**Hand-over after the dealer visit: 36-inch dual-fuel range**

The dealers fit out kitchens for keen home cooks in houses on bottled propane. They want a freestanding range with six gas burners over an electric convection oven. We plan 3,000 a year.

**Place.** It stands in a gap 916 mm wide between cabinets, its cooktop level with 914 mm counters within 10 mm. With the door shut, nothing may reach more than 900 mm from the wall. Two fitters carry it in, so 145 kg at most.

**Supplies.** Propane at 2.5 kPa after the appliance regulator, 1/2 NPT connection at the rear. Four-wire 120/240 V, NEMA 14-50 socket.

**Cooktop.** The strongest burner gives at least 18,000 BTU/h, and every burner turns down to 2,000 or less. Any burner takes an 18 kg stockpot. A litre boiled over stays on top, away from the gas parts.

**Oven.** At least 130 litres, up to 260 °C, with 3.4 kW for baking and 3.1 kW for broiling. Two racks, a choice of at least four heights. Each pulls out 230 mm with a 9 kg roast on it and doesn't tip.

**Door.** It drops forward, opens with no more than 45 N at the handle, stays where it is left from a quarter open, and lifts off for cleaning. Open, it takes 200 N at its front edge without bending. Under the household stability test, 1,112 N at the middle of the open door, the range must not tip over. Handle and knobs stay safe to hold with the oven at full heat.

**Price.** Works cost of 1,900 dollars, tooling spread over three years.

**Maker.** A medium-sized appliance factory: sheet-metal cutting, folding and presses, tube and wire work, welding, machining, enamel, paint and plating, assembly and gas testing. Regular suppliers cover castings, forgings, plastics, rubber, glass, springs, fasteners, controls and electrical parts.

## Design

The gap fixes the width, so I make the body 914 mm wide and stack it. Legs take the lowest 100 mm, then come the kickplate and the oven, then a burner box whose floor is at 706 mm, then the cooktop at 914 mm. Inside, the oven is 784 mm wide, 392 high and 472 deep, which is 145 litres. That leaves 65 mm a side for 24 mm of insulation, the hinges and the outer panels.

Mass decides the sheet. The panels and the cavity add up to about 6.5 m². At 1 mm I estimate the range at 129 kg. Another half millimetre adds 6.5 × 0.5 × 7.85 = 26 kg and breaks the limit. So the panels and the cavity are 1 mm, stiffened by folded edges, with 2 mm for the base and braces and 1.5 or 2 mm for the brackets.

**Six flames and what falls on them**

The burners stand in three columns of two. Six small grates would add a joint between the front and rear burners, where pots are slid, and one casting 860 mm wide would not go into a sink. I use three identical grates of 285 × 564 mm in enamelled grey iron, all from one pattern, which also helps the price.

For the strong burner, a single ring 126 mm across has the power, but its low flame would pass outside a small saucepan. I put a 42 mm centre flame of 3,000 BTU/h inside a ring of 17,000, each with its own injector. The ring's gas leaves through 78 holes of 2.5 mm, 383 mm² in all, so 4.98 kW gives 13 W/mm². A canal through the ring leads the flame outward from the centre. The others are 15,000, 12,000, two of 9,000 and 6,000 BTU/h.

At low flame a 0.4 mm hole in the valve's plug feeds the injector. It has 0.126 mm² against 1.04 mm² for the 15,000 BTU/h injector, so about 12% passes, or 1,800 BTU/h. The others come out the same or lower. The knob must be pushed 3 mm before it turns.

A pressed steel pan lies under everything, and rises 4 mm round each burner. Its floor, less those bosses, is about 0.32 m², so it holds some 1.2 litres before liquid reaches a screw or an electrode. Its front rim runs 10 mm under the front ledge and catches what drips there. With 14 screws out, it tilts and draws back.

**An oven that pulls out and doesn't tip**

Bake uses 3,000 W below and 850 W above: 3,850 W, or 16 A at 240 V. Broil uses 3,500 W. A fan behind a slotted cover moves the air.

Ball-bearing slides would pull further, but cost more, and their grease suffers at 260 °C. I choose wire ladders with five levels 54 mm apart. Bars under the rack's sides meet the ladder at both ends of a 259 mm travel, and the ends of the rack's rear guard run under the rungs, so that it can't tip out. The guard has 6.5 mm of play, 109 mm behind the front support, so at full pull the front edge sinks 6.5 × 297/109 = 18 mm.

**A door that stays where it is left**

The door weighs about 18.2 kg. Springs in the body would have to be unhooked before the door came off, so I put a compression spring in each side of the door, squeezed by a link and two straps. Open, the springs give 2 × 1,020 N × 19.6 mm = 40 Nm against 45 Nm of weight. Springs alone would let it drop, so bronze washers under disc springs add about 6 Nm of friction. The pull at the handle, 414 mm up, is (9 + 6)/0.414 = 36 N from shut, and (45 − 40 + 6)/0.414 = 27 N to lift it from open.

With 200 N at the edge, 484 mm out, the hinges' stops carry 97 + 5 = 102 Nm. Each stop pin pushes on a lever of 30.5 mm about the pivot, so it takes 51/0.0305 = 1.7 kN. The tipping test asks more: 1,112 × 0.242 + 5 = 274 Nm, or 137/0.0305 = 4.5 kN a pin. A short pin would press on the channel's web beside its slot. There even 4 mm of S355 would see about 830 MPa, more than it bears before it breaks, and the door could drop with someone on it. So the pin is 30 mm long and meets the edges of the channel's two 2 mm walls, which stand up flat at the tail. Each takes 2.25 kN, and 6 mm further in, where the wall is 14.3 mm deep, that gives 2,250 × 6/(2 × 14.3²/6) = 198 MPa against 355. The pin's ends reach 11.5 mm out from its cheeks, so it carries 25.9 Nm, or 1,220 MPa in 6 mm. A plain pin would bend, so it is a hardened one, good for about 1,800. The 8 mm hinge pins see about 660 against 900. Braces carry the moment from the hinges back into the base.

In the tipping test the load is 313 mm in front of the front feet: 1,112 × 0.313 = 348 Nm. The range's own weight resists about 190 Nm. Ballast at the back would have to weigh some 30 kg, which makes 159 kg. Instead, a 2 mm bracket on the floor holds a rear foot with about 300 N.

Three 4 mm panes with air rising between the outer two keep the front cooler, and the handle tube stands 39.5 mm clear of the door.

**Where the money goes**

At 3,000 a year, cutting and folding beats press tools for panels, frame and cavity. Only the spill pan, door liner and floor cover get drawing dies, because they need closed wells or a raised plug with sloping walls. The sides, front frame, control panel, ledge and rear trim are stainless 430, enough for a kitchen and without the nickel that 304 is priced on. The flue and handle tube are 304. The door skin and kickplate are painted steel, the base, back and burner box are galvanised, and the cavity is folded, welded and then enamelled.

Burner heads and cups are die-cast aluminium with draft and even walls; the dual head is brass. Knobs, bezels and handle ends are nickel-plated zinc, the knobs and handle ends cored to 2 mm walls. Racks are bent wire, resistance-welded where wires cross, then chromed. Valves, regulator, ignition, thermostat, elements, lamps, motor, glass and gasket are bought.

**Building it**

Legs, front frame, hinge receivers and braces go on the base. The oven, complete with elements, insulation and fan, is screwed to the frame. The burner box follows, with manifold, valves and tubes, then bridges and cups, and a leak test while all is open. Next come the control panel, back, mains inlet, sides, flue box and rear trim, then the spill pan. The door is built round its hinges, hung with the latches forward, and locked by turning them back. Racks, burners and grates come last, and on site the range is pushed back into its floor bracket.

**Check against the brief**

- Gap and counter: met, 914 mm wide, cooktop at 914 mm. The grates stand 25 mm higher and the rear trim 42 mm.
- Reach from the wall: met, 808 mm. An angled cord gland lets the back stand 60 mm off the wall.
- Supplies: met, 2.5 kPa regulator, 1/2 NPT inlet and a NEMA 14-50 cord.
- Mass: met by estimate, 129 kg; to be weighed.
- Strongest burner: met, 20,000 BTU/h. Turn-down: met by calculation, about 1,800; flames to be tested.
- Stockpot: the grate bears one 18 kg pot. Even all 177 N at the middle of one side bar gives 177 × 544/(4 × 600) = 40 MPa, and grey iron breaks at 100 or more. The pan's 1 mm step under the grate's feet isn't worked out yet, and must be before release. Two such pots on one grate are to be tested.
- Boil-over: met, about 1.2 litres on a level range.
- Oven: met, 145 litres, five heights, 3,850 and 3,500 W. Reaching 260 °C is to be tested.
- Racks: pull met, 259 mm. Not tipping: met, though the front sinks about 18 mm at full pull. The 9 kg load is met by estimate, about 157 MPa in the cross bar under 100 N and up to about 200 MPa in the side wires at full pull, against 355 cold; to be tested hot.
- Door pull: met by calculation, 36 N at most. In mid-swing it needs less than 20 N, so it may feel loose.
- Staying put: met by calculation above about 15 degrees; the friction is to be tested.
- Lifting off: met, by flipping two latches.
- 200 N at the edge: not shown yet. The walls of the hinge channels see about 75 MPa against 355, but 51/0.155 = 329 N at a receiver screw gives 329 × 10/24 = 137 MPa in the braces' tabs, and their DX51D has no guaranteed yield. They need 3 mm sheet with a guaranteed yield, such as S250GD; to be tested.
- Tipping: met with the floor bracket only. By estimate the hinge stops hold the door up under that load, with 198 MPa against 355 in the channels' walls and 1,220 against 1,800 in the stop pins. The 2 mm tabs of the braces may still bend, at about 368 MPa, so the door may need repair afterwards. Before release the tabs must be thickened, and a test must show that it stays up.
- Handle and knobs: to be tested. The knobs and handle ends are bare metal, and the knobs' metal stems come out of the warm burner box, so first their temperatures must be worked out.
- Cost: not costed; a costing against 1,900 dollars, with tooling spread over 9,000 ranges, is due before release. Folded panels, 430 stainless, one grate pattern and wire ladders serve it.

Some compromises remain. The door stops at 88 degrees, just short of level. Pots stand 40 mm above the single caps, which is high, because the same grate must clear the taller dual burner, 27 mm below them. The burner box has no cooling blower; I estimate 92 to 105 °C at its floor, and the wiring, valves and spark module there need ratings above that and a hot test. Whether the canal lights the ring every time also needs a prototype.

design.py (build123d, millimetres) builds the pieces and their assembly, and ends with product, the parts list, where each made piece names the folder of its shop programs. Its other words: bodies: what moves as one, the first standing still; joins: how the copies of a body hold; joints: a tree, each at 0 in the pose drawn; after: joints that move first; holds_by: the pair that keeps a setting, or hand, or load; lifts_off: kept on by its weight, or free to be pulled out; stops: copies that meet at the end of a range; loops: pins that close a linkage; springs: their two ends; cables: drawn only; order: each copy with the way it comes from, and how far; show: about six seconds of the product at work; stands: false if it is held, hung or bolted down; mounted: what a wall, door or bench holds; carries: the load of its use; yearly: how many are made in a year; spec: the ratings, loads, sizes and flows of such a product; turn: leaves its place by turning. Part 1 of 3:

FILE: design.py
"""36-inch dual-fuel range: six propane burners over an electric convection oven."""
from itertools import pairwise
from math import cos, radians, sin, tan

from build123d import *


# Cabinet. Its panels share one origin: on the floor, midway between the front edges of the sides.
T = 1  # sheet; inside bend radii equal the thickness
RELIEF, SEAM = 2.5, 0.2  # set-back of a flange at a corner; gap of a corner that is welded and ground
HALF, TOP, BACK = 457, 914, 647
PLINTH, BASE_T, BASE_RIM, BRACKET_T = 100, 2, 30, 1.5
LEG_X, LEG_Y, LEG_R, LEG_FOOT, LEG_NECK = 400, (90, 595), 25, 12, 16
ANTI_TIP, ANTI_TIP_SCREWS = (-LEG_X, LEG_Y[1]), (86, 40)
KICK_TOP = 186
DECK = 706  # floor of the burner box
FRAME_Y, POST_X, POST_LIP = 30, 433, 419
POST_SCREW_X, POST_SCREW_Z = 426, (260, 468, 686)  # the lowest clears the stop pin as the door is hung
LEDGE_Y, LEDGE_SEAM, LEDGE_LOW, WELL_X = -46, 18, 882, 435.5
CORNER_X, CORNER_Z = 445, (750, 850)  # screws that tie the control panel to the sides
PANEL_Y, PANEL_HALF, PANEL_LOW, PANEL_TOP, PANEL_LEG = -32, 455, 729, 868, 25
TRIM_Y, TRIM_LOW, TRIM_HIGH = 607, 937, 956
TRIM_SLOTS, TRIM_PITCH, TRIM_SLOT = 41, 20, (10, 28)
VENTS, VENT_PITCH, VENT = 24, 35, (26, 6)
CLEAR, PILOT, DOOR_CLEAR, DOOR_PILOT = 4.5, 3.2, 3.8, 2.6  # for 4.2 and 3.5 tapping screws
ENAMEL_CLEAR, LINER_CLEAR, THICK_PILOT = 5, 4.2, 3.3  # the same, with room for enamel, and in 2 mm sheet
SCREW_ROW = (-330, 0, 330)

# Oven
MOUTH_HALF, SILL, LINTEL, MOUTH_R, LIP, LIP_SCREW_X = 391, 261, 652, 35, 20, 327
OVEN_HALF, OVEN_FLOOR, OVEN_ROOF, OVEN_BACK = MOUTH_HALF + T, 222, LINTEL + T, 502
JAMB_SCREW_Z, SHIELD_X, SHIELD_Z = (330, 456, 582), 318, OVEN_FLOOR + 4
TROUGH_HALF, TROUGH_SLOPE, TROUGH_DEPTH, TROUGH_RIM = 285, 28, 10, 11
FLOOR_HALF, FLOOR_Y = MOUTH_HALF - 3, (FRAME_Y + LIP + 1, OVEN_BACK - 1)
ROPE, ROPE_HALF, ROPE_LOW, ROPE_HIGH, ROPE_R, ROPE_GAP = 12, 401, 244, 672, 45, 120
PLY, DOOR_PLY = 12, 10  # insulation, in two plies each
WOOL = 2 * PLY
FAN_Z, FAN_HALF, FAN_RISE, FAN_FOOT, FAN_RINGS, FAN_SLOT = 473, 86, 22, 23, (26, 41, 56, 70), 9
IMPELLER_R, BLADES, MOTOR_LEGS = 65, 6, 80
BAKE_Z, BROIL_Z, BAKE_ENDS, BROIL_ENDS = 237, 630, (30,), (25, 50)
ELEMENT_SCREWS, FLANGE_T, HANGER_Y, COLD_END = [(-70, 10), (70, 10)], 1.5, 110, 34
BAKE_LOOPS = [[(250, -40), (250, -420), (120, -420), (120, -100)]]  # right halves
BROIL_LOOPS = [[(210, -100), (210, -410), (140, -410), (140, -160), (70, -160), (70, -410)], [(290, -40), (290, -450)]]
LAMPS = [(250, 395), (-250, 585)]
FLUE_X, FLUE_Z, FLUE_Y, FLUE_D, FLUE_R, FLUE_WALL, FLUE_BOX = 150, 600, 625, 30, 60, 1.5, 10 * TRIM_PITCH
LIMIT, BULB = (-130, 590), (320, 600)

# Racks and ladders
RUNG_D, RUNG_R, RUNG_X, RUNG_Y, RUNG_LOW, RUNG_PITCH, LEVELS = 6, 9, 370, (95, 420), 335, 54, 5
STILE_D, STILE_Z, CROOK, CROOK_WASHER = 5, (312, 575), 5, 1.6
RACK_D, RACK_HALF, RACK_DEPTH, RACK_R = 7, 382, 400, 11
WIRE_D, WIRES, WIRE_PITCH, GRIP_WIRES, GRIP_DEPTH = 3, 30, 25, 4, 55
STOP_D, STOP_Y, STOP_L = 6, 330, 60  # a square-ended bar under each side wire
TAPER = (6, 30)  # leads the rear corners past the stiles
GUARD_D, GUARD_R, GUARD_HALF, GUARD_HIGH, GUARD_LOW = 5, 10, 325, 22, -18.5
RACKS = {"upper rack": (15, 3), "lower rack": (-80, 1)}  # front wire, level

# Cooktop
GRATE_W, GRATE_L, GRATE_PITCH, GRATE_Y, GRATE_Z = 285, 564, 287, 306, 908
BAR_W, BAR_H, FINGER_H, PARTING, DRAFT = 10, 20, 31, 17.5, 2
TIP_SQUARE, TIP_DIAGONAL, BURNER_ROW, FOOT_IN, FOOT_H = 34, 78, 138, 10, 3
PAN_Z, PAN_RIM, PAN_STEP, STEP_Z = 876, 18, 20, GRATE_Z - FOOT_H - T
PAN_LAP, PAN_TILT = 10, 15  # its front rim under the ledge, and the angle at which it goes in
BOSS_H, BOSS_R, SEAL_GAP = 4, (51, 62, 51, 38, 62, 72), 0.8  # the pan rises under each burner, in the order of the knobs
CUP_R, CUP_COLLAR, CUP_FLANGE, CUP_LOW, CUP_SCREWS, JET_Z = 15, 6, BOSS_H, -48, 46, -24
CUP_BORES = {"Large": 12, "Medium": 12.6, "Small": 13.2}  # radii; a smaller head has a larger spigot, and enters no larger burner's cup
CAPS = {"Large": (46, 36), "Medium": (35, 24), "Small": (21, 14)}  # radius, ports
CROWN_H, CAP_T, DUAL_CROWN, DUAL_RING, DUAL_IN, DUAL_OUT, DUAL_FEED = 12, 5, 20, 24, 36, 63, 49
DUAL_PORTS, PORT_D, SPIGOT, SPIGOT_H = (16, 40), 2.5, 5.3, 1.5
CANAL_W, CANAL_SLIT, SIMMER_THROAT = 6, 1.2, 6.6  # the canal carries the flame from the centre through the outer ring
AIR_D, AIR_Z = 10, -16  # air holes
SPARK_OFF = 8  # electrode beyond its cap
BRIDGE_W, BRIDGE_Y, GUSSET_X, GUSSET_Z = 84, (95, 620), 345, (765, 885)
FRONT, REAR = GRATE_Y - BURNER_ROW, GRATE_Y + BURNER_ROW
BURNERS = [(-GRATE_PITCH, REAR, "Medium"), (-GRATE_PITCH, FRONT, "Large"), (0, REAR, "Medium"),
           (0, FRONT, "Small"), (GRATE_PITCH, REAR, "Large"), (GRATE_PITCH, FRONT, "Small")]  # in the order of the knobs
CUPS = [(x, y) for x, y, _ in BURNERS] + [(GRATE_PITCH, FRONT + DUAL_FEED)]
SPARKS = [(x, y - CAPS[size][0] - SPARK_OFF) for x, y, size in BURNERS]
JETS = {"9000": 0.89, "15000": 1.15, "6000": 0.73, "12000": 1.03, "3000": 0.52, "17000": 1.22}  # BTU/h: bore

# Controls and gas train
KNOB_PITCH, KNOB_Z, KNOB_R, KNOB_BACK, KNOB_FACE, KNOB_TOP, GRIP_W, WALL = 115.5, 808, 31.5, 9, 35, 53, 20, 2
BEZEL_R, BEZEL_H, BEZEL_SCREWS, DOT_UP = 39.5, 11, 32, 45
STEM_D, STEM_FLAT, STEM_END, STEM_PLAY, PUSH, SET_Z, SET_L = 8, 2.5, 19, 0.3, 3, 15, 6
BUTTON_X, BUTTON_Z, PILOT_LAMP = 418, 766, (41, 845)
VALVE_L, VALVE_PORT, VALVE_DROP, TWIN, LOW_FLAME = 113, 80, 28, 22, 210
METERING = {90: 5, 142: 1.2, 176: 0.7, LOW_FLAME: 0.4}  # knob angle: bore of the plug's hole that then faces the inlet
PIPE_D, PIPE_X, PIPE_END, TUBE_D, TUBE_R, TUBE_Z, BRACKET_X = 21.3, 415, 580, 8, 20, 790, 289  # the manifold is 1/2 inch pipe
PORT_THREAD, PORT_SEAT, PORT_END, SOCKET_R, NUT_OFF = 7, 9, 15, 4.05, 1  # ports for 8 mm tube, and the gap left to tighten a nut
PIPE_Y, PIPE_Z = PANEL_Y + VALVE_PORT, KNOB_Z - VALVE_DROP
PIPE_R, PIPE_WALL, TUBE_WALL, NPT_PITCH = 45, 2.6, 1, 1.814
REGULATOR_L, REGULATOR_HEX, FORK_Y = BACK + 15 - PIPE_END, 30, 636
VALVE_X = [k * KNOB_PITCH for k in (-3, -2, -1, 1, 2, 3)]
MODULE, BUSHING, EARTHS = (-170, 300), (-170, 590), [(-10, 380), (30, 380)]
HATCH_X, HATCH_Z, HATCH, HATCH_LAP = -160, 390, (220, 260), 15
BLOCK, GLAND, FUSES = (HATCH_X, 410), (HATCH_X, 300), [(HATCH_X + x, 480) for x in (-40, 0, 40)]
MODULE_HOLES, BLOCK_HOLES, LIMIT_HOLES, BULB_TAB = 116, 90, 32, 10
GLAND_D, GLAND_HEX, CORD_D, PLUG_T = 40, 46, 23, 40
GLAND_OUT, GLAND_DROP, GLAND_NUT = 32, 32, 28  # the angled gland's outlet: its axis off the hatch, its nut below the hole and that nut's length
SELECTOR = [(x, y) for y in (0, 14, -9) for x in (-16, 0, 16)]  # line 1, three elements, indicator, capillary; line 2 in, earth, line 2 out
LIMIT_TABS = [(x, y) for x in (-4, 4) for y in (-5, 5)]  # a pair for each line
MODULE_TABS = [(15 * k - 37.5, 14) for k in range(6)] + [(12 * k - 42, -14) for k in range(8)]  # electrodes; switches, neutral, earth
POSTS = (-25, 0, 25)  # line 1, neutral, line 2

# Door, drawn shut about its hinge axis: y toward the oven, z up
PIVOT_Y, PIVOT_Z, OPEN = -6, 214, 88
DOOR_HALF, DOOR_LOW, DOOR_TOP, SKIN_Y, RIM_Y = 455, -2, 484, -27, 4
LINER_HALF, LINER_LOW, LINER_Y = 431, -18, 27
WINDOW_Z, WINDOW, RECESS, PLUG, PLUG_H, RECESS_H = 229, (646, 288), (682, 314), (746, 360), 14, 3
WINDOW_R, SKIN_WINDOW, GLASS, PANE = 4, (616, 280), 4, (672, 306)
RETAINER_HALF, DOOR_VENT_Y, DOOR_SCREW_Y, DOOR_SCREW_PITCH = 394, (-15, 0), 13, 152.5
HANDLE_Z, HANDLE_X, HANDLE_D, HANDLE_WALL, HANDLE_OUT, HANDLE_IN = 414, 354, 25, 1.2, 52, 11.5
END_BASE, END_TIP, END_W, END_H, END_BOSSES = 88, 36, 34, 68, (57, 68)
SOCKET_D, BOSS_TAP, BOSS_DRILL = HANDLE_D + 0.3, 9, 11.5
GRUB_X, GRUB_Z = 6.5, HANDLE_OUT - HANDLE_D / 2 - 8  # mouth of the set screw that holds the tube
PANE_PLAY, SPACER = 0.5, (12, 23.5, 40)

# Hinges, about the same axis
WEB_Y, RECEIVER_Y = LINER_Y - T, FRAME_Y + T - PIVOT_Y
HINGE_X, RECEIVER_T, CHANNEL_W, CHANNEL_T, TAIL, PIN_D, DOWEL = 413, 6, 30, 2, 33.5, 8, 6
CHEEK_T, CORE_T, LINK_T, STRAP_T, WASHER_T = 2, 3, 2.5, 2, 1.5
CLAW_T = 2 * CHEEK_T + CORE_T
HEEL = [(-10, -12), (10, -27), (10, -TAIL)]  # the channel's walls taper to its tail, clear of the kickplate
PIN_PLAY, PIN_HEAD, PIN_GROOVE = 0.08, (5.5, 1.5), -CHANNEL_W - 0.1
CRANK, CRANK_LEAN, SPRING_PIN = 21, 20, 420  # the link's pin on the claw, and the straps' pin in the door
LINK_L, STRAP_L, BAR, BAR_EYE, BAR_HEAD = 384, 236, 13, 6.5, (23, 10)  # from each eye to its seat for the spring
SPRING_WIRE, SPRING_D, SPRING_COILS, SPRING_FREE = 4.5, 24, 35, 258
HOOKS, HOOK_DROP, FOOT_Z, WINDOW_HALF = [(-40, 7), (36, 10)], 7, -58, 25  # seat and height of each neck
DOOR_STOP = (31.5, (WEB_Y + DOWEL / 2 - 31.5 * cos(radians(OPEN))) / sin(radians(OPEN)))  # the pin that the channel's tail meets; the latch turns on it
LATCH_L, LATCH_HALF, LATCH_LOCKED, LATCH_FLIP, SLOT_TOP = 26, 3.3, 76, 56, 54
BRACE_X, BRACE_END, BRACE_TAB = HINGE_X + 10, 620, 18
RECEIVER_Z, RECEIVER_EDGE = (-67, 88), 9  # its screws
CLAW_SLOT, SLOT_W, COVER_HOLES = 40, 8.6, [(-8, 3), (7, 84)]

UP, DOWN, FORE, AFT, RIGHT, LEFT = (0, 0, 1), (0, 0, -1), (0, -1, 0), (0, 1, 0), (1, 0, 0), (-1, 0, 0)
FOOTED = (Align.CENTER, Align.CENTER, Align.MIN)
HANGING = (Align.CENTER, Align.CENTER, Align.MAX)
HANDS = (-1, 1)


def facing(way, points):
    """Places whose z axis points that way."""
    return [Plane(p, x_dir=AFT if way[0] else RIGHT, z_dir=way).location for p in points]


def on_wall(points, y=OVEN_BACK, way=FORE):
    return facing(way, [(x, y, z) for x, z in points])


def pair(x, z, apart):
    return [(x + s * apart / 2, z) for s in HANDS]


DOOR = Pos(0, PIVOT_Y, PIVOT_Z) * Rot(OPEN, 0, 0)
KNOBS = on_wall([(x, KNOB_Z) for x in VALVE_X + [0]], PANEL_Y)  # six gas knobs, then the oven's
BUTTONS = on_wall(pair(0, BUTTON_Z, 2 * BUTTON_X), PANEL_Y)
HANDLE_ENDS = [Plane((s * HANDLE_X, SKIN_Y, HANDLE_Z), x_dir=(s, 0, 0), z_dir=FORE).location for s in HANDS]
STILES = [(y + s * ((RUNG_D + STILE_D) / 2 - 0.03), s) for y, s in zip(RUNG_Y, HANDS)]  # cross wires sink further into each other as they are welded
PANE_CLIPS = [Pos(0, 0, WINDOW_Z) * Rot(0, turn, 0) * Pos(x, 0, size / 2 + PANE_PLAY)
              for turns, size, xs in (((0, 180), PANE[1], (-320, 320)), ((90, 270), PANE[0], (0,))) for turn in turns for x in xs]
COLUMNS = [k * GRATE_PITCH for k in (-1, 0, 1)]
ROPE_CLIPS = on_wall([(x, ROPE_HIGH) for x in (-300, -100, 100, 300)] + [(s * ROPE_HALF, z) for s in HANDS for z in (350, 590)]
                     + [(s * x, ROPE_LOW) for s in HANDS for x in (80, 300)], FRAME_Y)

# Where the screw heads bear. Only those on the posts, sill, jambs, fan cover and door show.
TAPPING = {
    "frame": on_wall([(x, PLINTH + 16) for x in SCREW_ROW], FRAME_Y),
    "oven floor": on_wall([(x, OVEN_FLOOR - 15) for x in (-280, 0, 280)], FRAME_Y),
    "lintel": facing(DOWN, [(x, FRAME_Y + 12, LINTEL) for x in (-LIP_SCREW_X, 0, LIP_SCREW_X)]),
    "sill": facing(UP, [(s * LIP_SCREW_X, FRAME_Y + 12, SILL) for s in HANDS]),
    "jamb": [place for s in HANDS for place in facing((-s, 0, 0), [(s * MOUTH_HALF, FRAME_Y + 12, z) for z in JAMB_SCREW_Z])],
    "floor cover": facing(UP, [(s * 340, OVEN_BACK - 30, SILL) for s in HANDS]),
    "stand top": on_wall(pair(0, BAKE_Z, 580), OVEN_BACK + T + BRACKET_T, AFT),
    "stand foot": facing(DOWN, [(s * 290, OVEN_BACK + 17, PLINTH) for s in HANDS]),
    "brace": facing(DOWN, [(s * (BRACE_X + 14), y, PLINTH) for s in HANDS for y in (60, BRACE_END - 20)]),
    "deck": facing(UP, [(x, FRAME_Y + 14, DECK) for x in (-390, -170, 170, 390)]),
    "back low": on_wall([(x, PLINTH + 16) for x in SCREW_ROW], BACK - T, AFT),
    "back high": on_wall([(x, DECK + 22) for x in SCREW_ROW], BACK - T, AFT),
    "post": on_wall([(s * POST_SCREW_X, z) for s in HANDS for z in POST_SCREW_Z], FRAME_Y - T),
    "corner": on_wall([(s * CORNER_X, z) for s in HANDS for z in CORNER_Z], LEDGE_SEAM + T, AFT),
    "flue box": on_wall(pair(FLUE_X, TOP - 12, FLUE_BOX - 60), BACK - T, AFT),
    "fork": facing(UP, [(x, y, DECK + BASE_T) for x, y in pair(PIPE_X, FORK_Y - 14, 50)]),
    "side": on_wall([(s * 445, z) for s in HANDS for z in (170, 520, 880)], BACK, AFT),
    "trim": on_wall([(x, TRIM_LOW + 2) for x in (-400, 0, 400)], BACK, AFT),
    "kickplate": facing(DOWN, [(s * 300, 48, PLINTH - T) for s in HANDS]),
    "bracket": facing(UP, [(s * BRACKET_X + 12, 62, DECK + BRACKET_T) for s in HANDS]),
    "panel": on_wall([(s * BRACKET_X + 12, DECK + 11) for s in HANDS], PANEL_LEG),
    "bridge": facing(UP, [(x, y + s * 12, DECK + BRACKET_T) for x in COLUMNS for y, s in zip(BRIDGE_Y, HANDS)]),
    "module": facing(UP, [(x, y, DECK + 2) for x, y in pair(*MODULE, MODULE_HOLES)]),
    "fan cover": on_wall([(s * (FAN_HALF + 15), FAN_Z + k * 64) for s in HANDS for k in HANDS], OVEN_BACK - T),
    "element": on_wall([(x, z + up) for z in (BAKE_Z, BROIL_Z) for x, up in ELEMENT_SCREWS], OVEN_BACK - FLANGE_T),
    "hanger": facing(DOWN, [(0, HANGER_Y, OVEN_ROOF - FLANGE_T)]),
    "bulb": on_wall([(BULB[0] + BULB_TAB, BULB[1])], OVEN_BACK + 2 * T, AFT),
    "gusset": on_wall([(s * GUSSET_X, z) for s in HANDS for z in GUSSET_Z], BACK - T, AFT),
    "hatch": on_wall([p for s in HANDS for p in pair(HATCH_X, HATCH_Z + s * 100, HATCH[0] + HATCH_LAP)], BACK, AFT),
}
BURNER_SCREWS = facing(UP, [(x, y, PAN_Z + T) for cup in CUPS for x, y in pair(*cup, CUP_SCREWS)])
LADDER_SCREWS = [facing((-s, 0, 0), [(s * (OVEN_HALF - STILE_D - CROOK_WASHER), y + k * CROOK, z)])[0] for s in HANDS for y, k in STILES for z in STILE_Z]
BLOCK_SCREWS, LIMIT_SCREWS = on_wall(pair(*BLOCK, BLOCK_HOLES), BACK, AFT), on_wall(pair(*LIMIT, LIMIT_HOLES))
HANDLE_SCREWS = [end * Pos(x, 0, -T - BRACKET_T) * Rot(180, 0, 0) for end in HANDLE_ENDS for x in END_BOSSES]
DOOR_SCREWS = {
    "top": facing(UP, [((k - 2.5) * DOOR_SCREW_PITCH, DOOR_SCREW_Y, DOOR_TOP) for k in range(6)]),
    "bottom": facing(DOWN, [(x, DOOR_SCREW_Y, LINER_LOW) for x in (-250, 0, 250)]),
    "lip": on_wall([(x, DOOR_LOW - 7.5) for x in (-340, -120, 120, 340)], RIM_Y),
}
BEZEL_HOLES = [knob * Pos(s * BEZEL_SCREWS / 2, 0, WALL) for knob in KNOBS for s in HANDS]
RECEIVER_SCREWS = on_wall([(s * HINGE_X, PIVOT_Z + z) for s in HANDS for z in RECEIVER_Z], FRAME_Y)
MOTOR_SCREWS = on_wall(pair(0, FAN_Z, MOTOR_LEGS))
COVER_SCREWS = on_wall([(s * (HINGE_X + x), z) for s in HANDS for x, z in COVER_HOLES], LINER_Y + T, AFT)


# ---- Features

def strip(plane, points, start, end, t=T):
    """Bent sheet. One face follows the points, the metal lies to their left, and it runs from start to end along the plane's axis."""
    face = [Vector(p) for p in points]
    normals = [(b - a).normalized().rotate(Axis.Z, 90) for a, b in pairwise(face)]
    other = [p + (m + n) * t / (1 + m.dot(n)) for p, m, n in zip(face, normals[:1] + normals, normals + normals[-1:])]
    outside = [m.cross(n).Z > 0 for m, n in pairwise(normals)]
    axis = Vector(*map(abs, plane.z_dir))
    with BuildPart() as part:
        with BuildSketch(Plane(axis * start, plane.x_dir, plane.z_dir)) as section:
            Polygon(*face, *reversed(other))
            for p, q, out in zip(face[1:], other[1:], outside):
                fillet(section.vertices().sort_by_distance(p)[0], 2 * t if out else t)
                fillet(section.vertices().sort_by_distance(q)[0], t if out else 2 * t)
        extrude(amount=end - start, dir=axis)
    return part.part


def rod(points, d, radius, wall=0):
    """Wire or tube, bent at the points."""
    with BuildPart() as part:
        with BuildLine() as path:
            FilletPolyline(*points, radius=radius)
        with BuildSketch(Plane(points[0], z_dir=Vector(points[1]) - Vector(points[0]))):
            Circle(d / 2)
            if wall:
                Circle(d / 2 - wall, mode=Mode.SUBTRACT)
        sweep(path=path.line)
    return part.part


def turned(points, radius=0, corners=()):
    """A profile of (radius, z) revolved about z, with the listed corners rounded."""
    with BuildPart() as part:
        with BuildSketch(Plane.XZ) as section:
            Polygon(*points)
            for k in corners:
                fillet(section.vertices().sort_by_distance(Vector(points[k]))[0], radius)
        revolve(axis=Axis.Z)
    return part.part


def block(x, y, z, mode=Mode.ADD):
    """A box between pairs of limits."""
    with Locations(tuple(sum(v) / 2 for v in (x, y, z))):
        Box(*(abs(b - a) for a, b in (x, y, z)), mode=mode)


def peg(d, z0, z1, at=(0, 0), mode=Mode.ADD):
    with Locations((*at, (z0 + z1) / 2)):
        Cylinder(d / 2, abs(z1 - z0), mode=mode)


def holes(d, *groups, depth=7):
    """Holes at the places of these screws."""
    with Locations(*(place for g in groups for place in (TAPPING[g] if isinstance(g, str) else g))):
        Hole(d / 2, depth)


def both(v):
    return -v, v

# ---- Cabinet

def make_base():
    front, rear, half, rim = FRAME_Y + T, BACK - 2 * T, HALF - T, PLINTH + BASE_RIM
    with BuildPart() as part:
        add(strip(Plane.YZ, [(front, rim), (front, PLINTH), (rear, PLINTH), (rear, rim)], *both(half - 5), BASE_T))
        add(strip(Plane.XZ, [(-half, rim), (-half, PLINTH), (half, PLINTH), (half, rim)], front + 5, rear - 5, BASE_T))
        holes(10.5, facing(UP, [(s * LEG_X, y, PLINTH) for s in HANDS for y in LEG_Y]))
        holes(THICK_PILOT, "frame", "back low", "kickplate")
        holes(CLEAR, "stand foot", "brace")
    return part.part

def make_anti_tip_bracket():
    """The installer fixes it with four 5 mm screws or anchors, to suit the floor. As the range is pushed home, the foot of a rear leg slides under its fork."""
    wall, top, edge, slot = LEG_R + 3, LEG_FOOT + 2, ANTI_TIP_SCREWS[0] / 2 + 12, LEG_NECK / 2 + 1
    half = [(wall, top), (wall, 0), (edge, 0)]
    with BuildPart() as part:
        add(strip(Plane.XZ, [(-x, z) for x, z in reversed(half)] + half, -30, 40, BASE_T))
        with BuildSketch(Plane.XY.offset(top)):
            Polygon((-slot, 0), (-slot, -18), (-2 * slot, -30), (2 * slot, -30), (slot, -18), (slot, 0))
            Circle(slot)
        extrude(amount=BASE_T, mode=Mode.SUBTRACT)
        with Locations((0, 5)), GridLocations(*ANTI_TIP_SCREWS, 2, 2):
            Hole(5.5 / 2)
    return part.part


def make_brace(hand):
    """Leads the open door's moment from the hinge receiver into the base."""
    face, foot, (low, high) = FRAME_Y + T + RECEIVER_T, PLINTH + BASE_T, (PIVOT_Z + z for z in RECEIVER_Z)
    with BuildPart() as part:
        with BuildSketch(Plane.YZ.offset(BRACE_X)):
            Polygon((face + 13, foot + 10), (BRACE_END, foot + 10), (BRACE_END, foot + 38), (face + 25, high + BRACE_TAB), (face + 13, high + BRACE_TAB))
        extrude(amount=BASE_T)
        add(strip(Plane.XZ, [(BRACE_X, foot + 20), (BRACE_X, foot), (BRACE_X + 24, foot)], face + 13, BRACE_END, BASE_T))
        for z in (low, high):
            add(strip(Plane.XY, [(HINGE_X - 10, face), (BRACE_X + BASE_T, face), (BRACE_X + BASE_T, face + 20)], z - BRACE_TAB, z + BRACE_TAB, BASE_T))
        holes(CLEAR, RECEIVER_SCREWS, depth=10)
        holes(THICK_PILOT, "brace")
    return part.part if hand > 0 else mirror(part.part, Plane.YZ)


def make_frame():
    middle, flange, jamb = (SILL + LINTEL) / 2, MOUTH_HALF - MOUTH_R - 5, (LINTEL - SILL) / 2 - MOUTH_R - 5
    with BuildPart() as part:
        with BuildSketch(Plane.XZ.offset(-FRAME_Y)):
            with Locations((0, PLINTH)):
                Rectangle(2 * (POST_X + 12), DECK - 3 - PLINTH, align=(Align.CENTER, Align.MIN))
            with Locations((0, middle)):
                RectangleRounded(2 * MOUTH_HALF, LINTEL - SILL, MOUTH_R, mode=Mode.SUBTRACT)
                Rectangle(2 * (flange + 2), LINTEL - SILL + 2 * RELIEF, mode=Mode.SUBTRACT)
                Rectangle(2 * (MOUTH_HALF + RELIEF), 2 * (jamb + 2), mode=Mode.SUBTRACT)
            with Locations(pair(0, PIVOT_Z, 2 * HINGE_X)):  # for the hinge's tail
                Rectangle(CHANNEL_W + 2, 2 * WINDOW_HALF, mode=Mode.SUBTRACT)
            with Locations(pair(0, PIVOT_Z + 7.5, 2 * HINGE_X)):  # for the claw
                Rectangle(SLOT_W, 135, mode=Mode.SUBTRACT)
        extrude(amount=-T)
        add(strip(Plane.YZ, [(FRAME_Y + LIP, SILL), (FRAME_Y, SILL), (FRAME_Y, SILL - 10)], *both(flange)))
        add(strip(Plane.YZ, [(FRAME_Y, LINTEL + 10), (FRAME_Y, LINTEL), (FRAME_Y + LIP, LINTEL)], *both(flange)))
        lip = strip(Plane.XY, [(MOUTH_HALF, FRAME_Y + LIP), (MOUTH_HALF, FRAME_Y), (MOUTH_HALF + 10, FRAME_Y)], middle - jamb, middle + jamb)
        add([lip, mirror(lip, Plane.YZ, mode=Mode.PRIVATE)])
        holes(CLEAR, "frame", "oven floor", "lintel", "sill", "jamb", RECEIVER_SCREWS, depth=3)
        holes(PILOT, "post")
        holes(4, ROPE_CLIPS)
    return part.part


def make_gasket_cover():
    """Covers the gasket's ends, and stands 1 mm off the shut door, where the oven draws its air."""
    y = PIVOT_Y + LINER_Y + 1
    return strip(Plane.YZ, [(FRAME_Y + LIP, SILL + T), (y, SILL + T), (y, ROPE_LOW - 8)], *both(ROPE_GAP / 2 - 0.5))


def make_top_rail():
    with BuildPart() as part:
        add(strip(Plane.YZ, [(FRAME_Y + 24, DECK - T), (FRAME_Y - T, DECK - T), (FRAME_Y - T, ROPE_HIGH + 7)], *both(POST_LIP - 0.5)))
        holes(PILOT, "deck")
    return part.part


def make_side(hand):
    post = [(POST_X, 0), (HALF, 0), (HALF, 100)]
    with BuildPart() as part:
        add(strip(Plane.XY, [(HALF, LEDGE_SEAM + RELIEF), (HALF, BACK), (POST_X, BACK)], PLINTH, TOP - 3))
        add(strip(Plane.XY, [(CORNER_X - 9, LEDGE_SEAM), (HALF, LEDGE_SEAM), (HALF, 100)], PANEL_LOW + 4, TOP - 14))  # carries the control panel
        add(strip(Plane.XY, [(POST_X, FRAME_Y - 3), *post], PLINTH, DECK - T))
        add(strip(Plane.XY, [(POST_LIP, FRAME_Y - T), (POST_X, FRAME_Y - T), (POST_X, 10)], PIVOT_Z + 29, DECK - T))
        add(strip(Plane.XZ, [(HALF, TOP - 12), (HALF, TOP), (WELL_X, TOP), (WELL_X, TOP - 10)], LEDGE_SEAM + 0.5, TRIM_Y + 2))
        with BuildSketch(Plane.YZ.offset(HALF - T)):  # closes the end of the rear trim
            Polygon((TRIM_Y + 4, TOP - 3), (BACK - 4, TOP - 3), (BACK - 4, TRIM_HIGH - 4), (TRIM_Y + 4, TRIM_LOW))
        extrude(amount=T)
        holes(CLEAR, "post", "side", "corner", depth=3)
    return part.part if hand > 0 else mirror(part.part, Plane.YZ)


def make_back():
    with BuildPart() as part:
        with BuildSketch(Plane.XZ.offset(T - BACK)):
            with Locations((0, PLINTH)):
                Rectangle(2 * (HALF - 3), TRIM_HIGH - 7 - PLINTH, align=(Align.CENTER, Align.MIN))
            with Locations((150, 200), (150, 560)), GridLocations(VENT_PITCH, 15, 10, 3):
                SlotOverall(*VENT, mode=Mode.SUBTRACT)
            with Locations((0, PIPE_Z + 20)), GridLocations(VENT_PITCH, 15, 16, 3):  # air for the burners
                SlotOverall(*VENT, mode=Mode.SUBTRACT)
            with Locations((PIPE_X, PIPE_Z)):
                Circle(18, mode=Mode.SUBTRACT)
            with Locations((HATCH_X, HATCH_Z)):
                RectangleRounded(*HATCH, 10, mode=Mode.SUBTRACT)
        extrude(amount=T)
        holes(CLEAR, "back low", "back high", "gusset", "flue box")
        holes(PILOT, "side", "trim", "hatch")
        holes(5.5, on_wall(EARTHS, BACK))
    return part.part


def make_hatch():
    """Comes off with the terminal block, and opens the way to the elements and the motor."""
    with BuildPart() as part:
        with BuildSketch(Plane.XZ.offset(-BACK)), Locations((HATCH_X, HATCH_Z)):
            RectangleRounded(*(v + 2 * HATCH_LAP for v in HATCH), 6)
        extrude(amount=T)
        holes(CLEAR, "hatch", BLOCK_SCREWS)
        holes(GLAND_D + 0.5, on_wall([GLAND], BACK))
        holes(12.3, on_wall(FUSES, BACK))
    return part.part


def make_kickplate():
    with BuildPart() as part:
        add(strip(Plane.YZ, [(0, KICK_TOP - RELIEF), (0, PLINTH - T), (60, PLINTH - T)], *both(POST_X - 1)))
        add(strip(Plane.YZ, [(FRAME_Y, KICK_TOP), (0, KICK_TOP), (0, PLINTH + 10)], *both(RETAINER_HALF - 1)))
        holes(CLEAR, "kickplate")
    return part.part


def make_burner_box():
    half, floor, rim, rear = HALF - T, DECK - T, DECK + 40, BACK - 2 * T
    with BuildPart() as part:
        add(strip(Plane.YZ, [(0, floor), (rear, floor), (rear, rim)], *both(half - RELIEF)))
        add(strip(Plane.XZ, [(-half, rim), (-half, floor), (half, floor), (half, rim)], FRAME_Y, rear - RELIEF))
        with BuildSketch(Plane.XY.offset(floor)):
            with Locations((0, 11)), GridLocations(VENT_PITCH, 0, VENTS, 1):
                SlotOverall(*VENT)
            with Locations((FLUE_X, FLUE_Y)):
                Circle(FLUE_D / 2 + 1)
            with Locations(BUSHING):
                Circle(16)
        extrude(amount=T, mode=Mode.SUBTRACT)
        holes(CLEAR, "deck")
        holes(PILOT, "back high", "bracket", "bridge", "module", "fork")
    return part.part


def make_control_panel():
    profile = [(PANEL_Y + 22, PANEL_TOP), (PANEL_Y, PANEL_TOP), (PANEL_Y, PANEL_LOW), (PANEL_LEG, PANEL_LOW), (PANEL_LEG, DECK + 1)]
    end = [(PANEL_HALF, PANEL_Y), (PANEL_HALF, LEDGE_SEAM), (CORNER_X - 9, LEDGE_SEAM)]
    flat = (PANEL_Y + RELIEF, LEDGE_SEAM - RELIEF)
    with BuildPart() as part:
        add(strip(Plane.YZ, profile, *both(PANEL_HALF - RELIEF)))
        add(strip(Plane.XY, [(-x, y) for x, y in reversed(end)] + end, PANEL_LOW + RELIEF, PANEL_TOP - RELIEF))
        block(both(PANEL_HALF - T - SEAM), flat, (PANEL_LOW, PANEL_LOW + T))  # the lower corners are closed
        for s in HANDS:
            block((s * PANEL_HALF, s * (PANEL_HALF - T)), flat, (PANEL_LOW, PANEL_LOW + RELIEF))
        with BuildSketch(Plane.XZ.offset(-PANEL_LEG)):  # air for the valves and the burners
            with Locations((0, DECK + 13)), GridLocations(VENT_PITCH, 0, 15, 1):
                SlotOverall(VENT[0], 10)
        extrude(amount=-T, mode=Mode.SUBTRACT)
        holes(STEM_D + 4, KNOBS)
        holes(CLEAR, BEZEL_HOLES, "panel")
        holes(PILOT, "corner")
        holes(16.2, BUTTONS)
        holes(10.2, on_wall([PILOT_LAMP], PANEL_Y))
        holes(4, [knob * Pos(0, DOT_UP) for knob in KNOBS], depth=0.3)  # index marks
    return part.part


def make_ledge():
    """The end flanges close over the nose; their seams are welded and ground flush."""
    nose = [(LEDGE_Y, TOP - RELIEF), (LEDGE_Y, LEDGE_LOW), (PANEL_Y, PANEL_TOP)]
    with BuildPart() as part:
        add(strip(Plane.YZ, [(LEDGE_SEAM, TOP), (LEDGE_Y, TOP), nose[0]], *both(HALF - RELIEF)))
        add(strip(Plane.YZ, [*nose, (PANEL_Y + 18, PANEL_TOP)], *both(HALF - T - SEAM)))
        add(strip(Plane.XZ, [(HALF, TOP - RELIEF), (HALF, TOP), (-HALF, TOP), (-HALF, TOP - RELIEF)], LEDGE_Y + RELIEF, LEDGE_SEAM))
        with BuildSketch(Plane.YZ.offset(HALF), Plane.YZ.offset(T - HALF)):
            Polygon(*nose, (LEDGE_SEAM, PANEL_TOP), (LEDGE_SEAM, TOP - RELIEF))
        extrude(amount=-T)
    return part.part


def make_rear_trim():
    low, high = Vector(0, TRIM_Y, TRIM_LOW), Vector(0, BACK, TRIM_HIGH)
    with BuildPart() as part:
        add(strip(Plane.YZ, [(BACK, TRIM_LOW - 6), (BACK, TRIM_HIGH), (TRIM_Y, TRIM_LOW), (TRIM_Y, TOP)], *both(HALF)))
        with BuildSketch(Plane((low + high) / 2, x_dir=RIGHT, z_dir=Vector(RIGHT).cross(high - low))):
            with GridLocations(TRIM_PITCH, 0, TRIM_SLOTS, 1):
                RectangleRounded(*TRIM_SLOT, 2)
            with Locations(pair(0, -8, 2 * HALF - 18)):
                Circle(5)
        extrude(amount=-T, mode=Mode.SUBTRACT)
        holes(CLEAR, "trim", depth=3)
    return part.part


# ---- Oven

def make_oven_shell():
    """Its flanges lie against the back of the front frame, whose lips lap it inside."""
    half, floor, front, top = OVEN_HALF + T, OVEN_FLOOR - T, FRAME_Y + T, OVEN_ROOF - 1
    with BuildPart() as part:
        add(strip(Plane.XZ, [(-half, top), (-half, floor), (half, floor), (half, top)], front + RELIEF, OVEN_BACK - 1))
        add(strip(Plane.YZ, [(100, OVEN_FLOOR), (front, OVEN_FLOOR), (front, OVEN_FLOOR - 25)], *both(half - RELIEF)))
        flange = strip(Plane.XY, [(OVEN_HALF, 100), (OVEN_HALF, front), (OVEN_HALF + LIP, front)], floor + RELIEF, top)
        add([flange, mirror(flange, Plane.YZ, mode=Mode.PRIVATE)])
        for s in HANDS:  # narrow beside the hinges
            block((s * (HINGE_X - CHANNEL_W / 2 - 0.5), s * HALF), (front, front + T), (floor, PIVOT_Z + RECEIVER_Z[1] + BRACE_TAB + 2), Mode.SUBTRACT)
        holes(PILOT, "oven floor", "jamb", LADDER_SCREWS, depth=8)
        holes(7, ROPE_CLIPS)
    return part.part


def make_oven_roof():
    half, top, front = OVEN_HALF + 2 * T, OVEN_ROOF + T, FRAME_Y + T
    with BuildPart() as part:
        add(strip(Plane.XZ, [(half, top - 18), (half, top), (-half, top), (-half, top - 18)], front + RELIEF, OVEN_BACK - 17))
        add(strip(Plane.YZ, [(front, OVEN_ROOF + 13), (front, OVEN_ROOF), (100, OVEN_ROOF)], *both(half - RELIEF)))
        block(both(half - RELIEF), (OVEN_BACK - 17, OVEN_BACK - 1), (OVEN_ROOF, top))
        holes(PILOT, "lintel", "hanger")
    return part.part


def make_oven_back():
    half, low, high, y, lap = OVEN_HALF + 2 * T, OVEN_FLOOR - 2 * T, OVEN_ROOF + 2 * T, OVEN_BACK + T, OVEN_BACK - 16
    with BuildPart() as part:
        add(strip(Plane.XY, [(half, lap), (half, y), (-half, y), (-half, lap)], low + RELIEF, high - RELIEF))
        add(strip(Plane.YZ, [(lap, low), (y, low), (y, high), (lap, high)], *both(half - RELIEF)))
        holes(PILOT, "stand top", "fan cover", "element", "bulb")
        holes(CLEAR, MOTOR_SCREWS, LIMIT_SCREWS)
        holes(6.5, on_wall([BULB]))
        holes(10, on_wall([(0, FAN_Z), (0, BAKE_Z), (0, BROIL_Z)]))
        holes(10, on_wall([(s * x, z) for z, ends in ((BAKE_Z, BAKE_ENDS), (BROIL_Z, BROIL_ENDS)) for x in ends for s in HANDS]))
        holes(36.2, on_wall(LAMPS))
        holes(FLUE_D, on_wall([(FLUE_X, FLUE_Z)]))
    return part.part


def make_heat_shield():
    """Reflects the bake element's heat off the oven's floor; its shoulders carry the floor cover."""
    half = [(OVEN_HALF - 2, OVEN_FLOOR), (OVEN_HALF - 2, SILL - T), (SHIELD_X, SILL - T), (SHIELD_X, SHIELD_Z)]
    with BuildPart() as part:
        add(strip(Plane.XZ, half + [(-x, z) for x, z in reversed(half)], FRAME_Y + 3, OVEN_BACK - 2))
        holes(PILOT, "sill", "floor cover")
    return part.part


def floor_form():
    """The floor cover's underside, as a solid."""
    top, low, (near, far) = SILL - T, SILL - T - TROUGH_DEPTH, (FLOOR_Y[0] + TROUGH_RIM, FLOOR_Y[1] - TROUGH_RIM)
    with BuildPart() as part:
        with BuildSketch(Plane.XZ):
            Polygon((-TROUGH_HALF, low), (TROUGH_HALF, low), (TROUGH_HALF + TROUGH_SLOPE, top), (-TROUGH_HALF - TROUGH_SLOPE, top))
        extrude(amount=-OVEN_BACK)
        with BuildSketch(Plane.YZ):
            Polygon((near + TROUGH_DEPTH, low), (far - TROUGH_DEPTH, low), (far, top), (near, top))
        extrude(amount=HALF, both=True, mode=Mode.INTERSECT)
        fillet(part.edges().filter_by(Plane.XY, reverse=True), 12)
        fillet(part.edges().filter_by(Plane.XY).group_by(Axis.Z)[0], 5)
        block(both(FLOOR_HALF + 50), (FLOOR_Y[0] - 50, FLOOR_Y[1] + 50), (top, top + 20))
        fillet(part.faces().filter_by(Plane.XY).sort_by(Axis.Z)[1].inner_wires()[0].edges(), 5)
    return part.part


def make_floor_cover():
    """A closed well that holds spills. With two screws out it lifts off, and leaves through the mouth."""
    with BuildPart() as part:
        add(floor_form())
        offset(amount=-T, openings=part.faces().sort_by(Axis.Z)[-1])
        block(both(FLOOR_HALF), FLOOR_Y, (OVEN_FLOOR, SILL + 1), Mode.INTERSECT)
        holes(ENAMEL_CLEAR, "floor cover")
    return part.part


def make_oven_stand():
    y, foot = OVEN_BACK + T, PLINTH + BASE_T
    with BuildPart() as part:
        add(strip(Plane.YZ, [(y, BAKE_Z + 12), (y, foot), (y + 28, foot)], *both(320), BRACKET_T))
        block(both(260), (y, y + BRACKET_T), (foot + 50, BAKE_Z + 12), Mode.SUBTRACT)
        holes(CLEAR, "stand top")
        holes(PILOT, "stand foot")
    return part.part


def make_fan_cover():
    face, wall = OVEN_BACK - FAN_RISE, OVEN_BACK - T
    half = [(FAN_HALF + FAN_FOOT, wall), (FAN_HALF + 4, wall), (FAN_HALF, face)]
    with BuildPart() as part:
        add(strip(Plane.XY, [(-x, y) for x, y in half] + half[::-1], FAN_Z - FAN_HALF, FAN_Z + FAN_HALF))
        guard = FAN_HALF + RELIEF  # lips leave outlets too narrow for a finger
        add(strip(Plane.YZ, [(face + 13, FAN_Z + guard), (face, FAN_Z + guard), (face, FAN_Z - guard), (face + 13, FAN_Z - guard)], *both(FAN_HALF - RELIEF)))
        with BuildSketch(Plane((0, face, FAN_Z), x_dir=RIGHT, z_dir=FORE)):
            for r in FAN_RINGS:
                span = 60 - (FAN_SLOT + 5) / radians(r)
                for k in range(6):
                    SlotArc(Edge.make_circle(r, start_angle=-span / 2, end_angle=span / 2), FAN_SLOT, rotation=30 + 60 * k)
            with GridLocations(136, 144, 2, 2):
                Circle(5)
            Circle(5)
        extrude(amount=-T, mode=Mode.SUBTRACT)
        holes(ENAMEL_CLEAR, "fan cover", depth=2)
    return part.part


def make_impeller():
    with BuildPart() as part:
        with BuildSketch():
            Circle(28)
        extrude(amount=T)
        with PolarLocations(0, BLADES):
            block((20, IMPELLER_R), (-14, 3), (0, T))
            add(strip(Plane.YZ, [(0, 0), (6, 0), (6, 12)], 32, IMPELLER_R))
        with BuildSketch():  # D hole
            Circle(3.1)
            Rectangle(5.2, 8, mode=Mode.INTERSECT)
        extrude(amount=T, mode=Mode.SUBTRACT)
    return part.part


def make_rear_blanket():
    with BuildPart() as part:
        block(both(OVEN_HALF + WOOL), (OVEN_BACK + T, OVEN_BACK + T + PLY), (OVEN_FLOOR - 2 * T - WOOL, OVEN_ROOF + WOOL))
        holes(38, on_wall(LAMPS), depth=40)
        holes(FLUE_D - 1, on_wall([(FLUE_X, FLUE_Z)]), depth=40)
        holes(46, on_wall([LIMIT, BULB]), depth=40)
        holes(14, on_wall([(x, BAKE_Z) for x in (0, *both(BAKE_ENDS[0]))]), "stand top", depth=40)
        holes(20, MOTOR_SCREWS, on_wall([(0, FAN_Z)]), depth=40)
        with BuildSketch(Plane.XZ.offset(-OVEN_BACK)), Locations((0, BROIL_Z)):
            SlotOverall(170, 34)
        extrude(amount=-40, mode=Mode.SUBTRACT)
    return part.part


FLUE_PATH = [(0, OVEN_BACK - 4, FLUE_Z), (0, FLUE_Y, FLUE_Z), (0, FLUE_Y, TOP + 6)]


def make_flue():
    return rod(FLUE_PATH, FLUE_D, FLUE_R, FLUE_WALL)


def make_flue_box():
    """Closes the rear trim from below round the flue, so that the steam leaves by the slots above it."""
    near, far, floor, (left, right) = TRIM_Y + 1.5, BACK - 2 * T, TOP + 1, (FLUE_X + s * FLUE_BOX / 2 for s in HANDS)
    with BuildPart() as part:
        add(strip(Plane.XZ, [(left, floor + RELIEF), (left, floor), (right, floor), (right, floor + RELIEF)], near, far - RELIEF))
        add(strip(Plane.YZ, [(far, floor - 22), (far, floor + T), (near, floor + T)], left + RELIEF, right - RELIEF))
        with BuildSketch(Plane.YZ.offset(left), Plane.YZ.offset(right - T)):
            Polygon((near, floor + RELIEF), (far - SEAM, floor + RELIEF), (far - SEAM, TRIM_HIGH - 2.6), (near, TRIM_LOW - 0.9))
        extrude(amount=T)
        holes(FLUE_D + 0.4, facing(UP, [(FLUE_X, FLUE_Y, floor)]))
        holes(PILOT, "flue box")
    return part.part


# ---- Ladders and racks

RUNG_PATH = [(OVEN_HALF - RUNG_X, RUNG_Y[0] - RUNG_Y[1], 0), (0, RUNG_Y[0] - RUNG_Y[1], 0), (0, 0, 0), (OVEN_HALF - RUNG_X, 0, 0)]
STILE_PATH = [(0, 2 * CROOK, STILE_Z[0] + 9), (0, 2 * CROOK, STILE_Z[0] - CROOK), (0, 0, STILE_Z[0] - CROOK),
              (0, 0, STILE_Z[1] + CROOK), (0, 2 * CROOK, STILE_Z[1] + CROOK), (0, 2 * CROOK, STILE_Z[1] - 9)]

RACK_SIDE = [(0.1, RACK_DEPTH, 0), (RACK_HALF - TAPER[0], RACK_DEPTH, 0), (RACK_HALF, RACK_DEPTH - TAPER[1], 0), (RACK_HALF, 0, 0)]
GUARD_SIDE = [(RUNG_X + 8, 0, GUARD_LOW), (GUARD_HALF, 0, GUARD_LOW), (GUARD_HALF, 0, GUARD_HIGH)]
RACK_PATH, GUARD_PATH = (side + [(-x, y, z) for x, y, z in reversed(side)] for side in (RACK_SIDE, GUARD_SIDE))

WRAP = (RACK_D + WIRE_D) / 2
CROSS_BAR, GRIP_BAR = 2 * RACK_HALF - RACK_D, (GRIP_WIRES + 1) * WIRE_PITCH + WIRE_D


def wire_path(length):
    return [(0, -WRAP, -6), (0, -WRAP, WRAP), (0, length + WRAP, WRAP), (0, length + WRAP, -6)]


def make_rung():
    return rod(RUNG_PATH, RUNG_D, RUNG_R)


def make_stile():
    return rod(STILE_PATH, STILE_D, CROOK)


def make_rack_frame():
    return rod(RACK_PATH, RACK_D, RACK_R)  # its two ends are butt-welded with the rest of the rack; the gap stays drawn


def make_rack_wire(length):
    return rod(wire_path(length), WIRE_D, WRAP)


def make_rack_guard():
    """Keeps dishes on the rack; its ends run under the rungs, against tipping."""
    return rod(GUARD_PATH, GUARD_D, GUARD_R)


def make_rack_bar(length, d=RACK_D):
    with BuildPart() as part:
        Cylinder(d / 2, length, rotation=(0, 90, 0))
    return part.part


# ---- Cooktop

def make_finger(tip, root):
    """Along x, from its tip near the burner to the frame."""
    up, down = (FINGER_H - PARTING) * tan(radians(DRAFT)), PARTING * tan(radians(DRAFT))
    side = [(BAR_W / 2 - down - 0.5, 0), (BAR_W / 2 - 0.5, PARTING), (BAR_W / 2 - up - 0.5, FINGER_H)]
    with BuildPart() as part:
        with BuildSketch(Plane.YZ) as section:
            Polygon(*side, *[(-y, z) for y, z in reversed(side)])
            fillet(section.vertices().group_by(Axis.Y)[-1], 2)
        extrude(amount=root)
        with BuildSketch(Plane.XZ):  # the tip is as deep as the mould's parting
            Polygon((tip + 4, FINGER_H), (tip + 0.5, FINGER_H - 4), (tip, PARTING), (tip + 55, 0), (root, 0), (root, FINGER_H))
        extrude(amount=BAR_W, both=True, mode=Mode.INTERSECT)
    return part.part


def make_grate():
    x, y = GRATE_W / 2, GRATE_L / 2
    side = [(BAR_W / 2 - 0.7, 0), (BAR_W / 2, PARTING), (BAR_W / 2 - 1, BAR_H)]
    bar = Polygon(*side, *[(-u, v) for u, v in reversed(side)])
    blend = turned([(0, 0), (20, 0), (24, PARTING), (23.8, PARTING + 1), (14, PARTING + 3), (7.5, PARTING + 6.5), (3, FINGER_H - 1.5), (0, FINGER_H - 1.5)], 8, [4, 5])
    square, diagonal = make_finger(TIP_SQUARE, x + 5), make_finger(TIP_DIAGONAL, 200)
    with BuildPart() as part:
        for plane, places, length in ((Plane.YZ, [(0, k * (y - BAR_W / 2)) for k in (-1, 0, 1)], x), (Plane.XZ, pair(0, 0, GRATE_W - BAR_W), y)):
            with Locations(places):
                add(extrude(plane * bar, length, both=True, mode=Mode.PRIVATE))
        with GridLocations(0, 2 * BURNER_ROW, 1, 2):
            with PolarLocations(0, 4):
                add(square)
            with PolarLocations(0, 4, 45):
                add(diagonal)
        with GridLocations(GRATE_W - 8, BURNER_ROW, 2, 5):
            add(blend)
        with BuildSketch(Plane.XY.offset(PARTING)):
            RectangleRounded(GRATE_W, GRATE_L, 4)
        extrude(amount=FINGER_H, both=True, taper=DRAFT, mode=Mode.INTERSECT)
    return part.part


def pan_form():
    """The pan's underside, as a solid."""
    w, l, step, floor = 2 * GRATE_PITCH + GRATE_W + 5, GRATE_L + 5, STEP_Z, PAN_Z - BOSS_H
    with BuildPart() as part:
        with BuildSketch(Plane.XY.offset(TOP - 2 * T)):
            Rectangle(w + 100, l + 100)
        extrude(amount=20)
        with BuildSketch(Plane.XY.offset(step)):
            RectangleRounded(w, l, 8)
        extrude(amount=TOP - 2 * T - step)
        with BuildSketch(Plane.XY.offset(step)):
            RectangleRounded(w - 2 * PAN_STEP, l - 2 * PAN_STEP, 40)
        extrude(amount=floor - step, taper=30)
        levels = part.edges().filter_by(Plane.XY).filter_by(lambda e: abs(e.center().X) < w / 2 + 1 and abs(e.center().Y) < l / 2 + 1).group_by(Axis.Z)
        fillet(levels[0], 10)
        fillet(part.edges().filter_by(Plane.XY).filter_by(lambda e: step - 0.1 < e.center().Z < TOP and abs(e.center().X) < w / 2 + 1 and abs(e.center().Y) < l / 2 + 1), 3)
        for (x, y, _), r in zip(BURNERS, BOSS_R):
            with Locations((x, y - GRATE_Y, floor)):
                add(turned([(0, -1), (r + 12, -1), (r + 12, 0), (r + 8, 0), (r + 1, BOSS_H), (0, BOSS_H)], 4, [3, 4]), mode=Mode.SUBTRACT)
    return part.part.moved(Pos(0, GRATE_Y))


PAN_HALF = (GRATE_PITCH + GRATE_W / 2 + PAN_RIM, GRATE_L / 2 + PAN_RIM)
PAN_HOLES = {2 * CUP_R + 1: facing(UP, [(x, y, PAN_Z) for x, y in CUPS]), ENAMEL_CLEAR: BURNER_SCREWS, 6.5: facing(UP, [(x, y, PAN_Z) for x, y in SPARKS])}


def make_spill_pan():
    """Its front rim carries the ledge's rear edge, and catches what runs off it. With the burner screws out, it is raised at the rear and drawn back."""
    with BuildPart() as part:
        add(pan_form())
        offset(amount=-T, openings=part.faces().sort_by(Axis.Z)[-1])
        block(both(WELL_X - 0.5), (LEDGE_SEAM - PAN_LAP, TRIM_Y - 1), (PAN_Z - 10, TOP), Mode.INTERSECT)
        for d, places in PAN_HOLES.items():
            holes(d, places)
    return part.part


def make_bridge():
    """Carries the cups and the pan's floor. Its rear leg stands where the burner box's flange stiffens the deck."""
    top, (near, far) = PAN_Z - CUP_FLANGE, BRIDGE_Y
    foot = DECK + BRACKET_T
    with BuildPart() as part:
        add(strip(Plane.YZ, [(far + 22, foot), (far, foot), (far, top), (near, top), (near, foot), (near - 22, foot)], *both(BRIDGE_W / 2 - 4), BRACKET_T))
        add(strip(Plane.XZ, [(BRIDGE_W / 2, top - 24), (BRIDGE_W / 2, top), (-BRIDGE_W / 2, top), (-BRIDGE_W / 2, top - 24)], near + 4, far - 4, BRACKET_T))
        with BuildSketch(Plane.XY.offset(top)):
            with Locations((0, FRONT), (0, FRONT + DUAL_FEED), (0, REAR)):
                Circle(CUP_R + 0.5)
                with GridLocations(CUP_SCREWS, 0, 2, 1):
                    Circle(PILOT / 2)
            with Locations((0, FRONT - 41), (0, REAR - 41)):  # for the electrode of any burner
                SlotOverall(44, 15, rotation=90)
        extrude(amount=-BRACKET_T, mode=Mode.SUBTRACT)
        holes(CLEAR, "bridge")
    return part.part


def make_gusset():
    """Hangs on the back, and carries the pan's step under the grates' rear feet."""
    wall, nose, low = BACK - 2 * T, GRATE_Y + GRATE_L / 2 - 12, GUSSET_Z[0] - 13
    with BuildPart() as part:
        add(strip(Plane.XY, [(10, wall), (-12, wall), (-12, wall - 15)], low, STEP_Z, BRACKET_T))
        with BuildSketch(Plane.YZ.offset(-12)):
            Polygon((wall - 15, low), (wall - 15, STEP_Z), (nose, STEP_Z), (nose, STEP_Z - 14))
        extrude(amount=BRACKET_T)
        holes(PILOT, on_wall([(0, z) for z in GUSSET_Z], wall))
    return part.part


def tube_port():
    """Along z from its mouth: M12x1 for the nut, a cone for the olive, and a socket for the tube."""
    return turned([(0, 0), (6, 0), (6, PORT_THREAD), (5.5, PORT_THREAD), (5.5, PORT_SEAT), (SOCKET_R, PORT_SEAT + 5.5 - SOCKET_R),
                   (SOCKET_R, PORT_END), (0, PORT_END + SOCKET_R / tan(radians(59)))])


def cup_casting(size):
    bore = CUP_BORES[size]
    with BuildPart() as part:
        add(turned([(0, CUP_LOW), (8.5, CUP_LOW), (9, -28), (CUP_R - 1, JET_Z - 3), (CUP_R, -CUP_FLANGE), (CUP_R, -SEAL_GAP), (CUP_R - 0.2, CUP_COLLAR), (bore, CUP_COLLAR),
                    (bore - 1.4, JET_Z), (0, JET_Z)], 1.5, [2, 8]))
        with BuildSketch(Plane.XY.offset(-CUP_FLANGE)):
            SlotOverall(CUP_SCREWS + 16, 2 * CUP_R + 5)
            Circle(CUP_R - 1, mode=Mode.SUBTRACT)
        extrude(amount=CUP_FLANGE - SEAL_GAP)
        add(turned([(0, CUP_LOW), (5, CUP_LOW), (4.6, -40), (3.6, -38.5), (3.3, -34), (2.2, -33), (1.9, -27), (0, -27)]), mode=Mode.SUBTRACT)
        with GridLocations(CUP_SCREWS, 0, 2, 1):
            Hole(CLEAR / 2)
    return part.part


def make_burner_cup(size):
    with BuildPart() as part:
        add(cup_casting(size))
        with Locations((0, 0, CUP_LOW)):
            add(tube_port(), mode=Mode.SUBTRACT)
        peg(6, CUP_LOW, JET_Z, mode=Mode.SUBTRACT)  # M6x0.75
        holes(AIR_D, facing(FORE, [(0, 0, AIR_Z)]), depth=20)
    return part.part


def make_burner_seal():
    """Squeezed between the cup's flange and the pan."""
    with BuildPart() as part:
        with BuildSketch():
            SlotOverall(CUP_SCREWS + 20, 2 * CUP_R + 8)
            Circle(CUP_R, mode=Mode.SUBTRACT)
            with GridLocations(CUP_SCREWS, 0, 2, 1):
                Circle(2.1, mode=Mode.SUBTRACT)
        extrude(amount=-T)
    return part.part
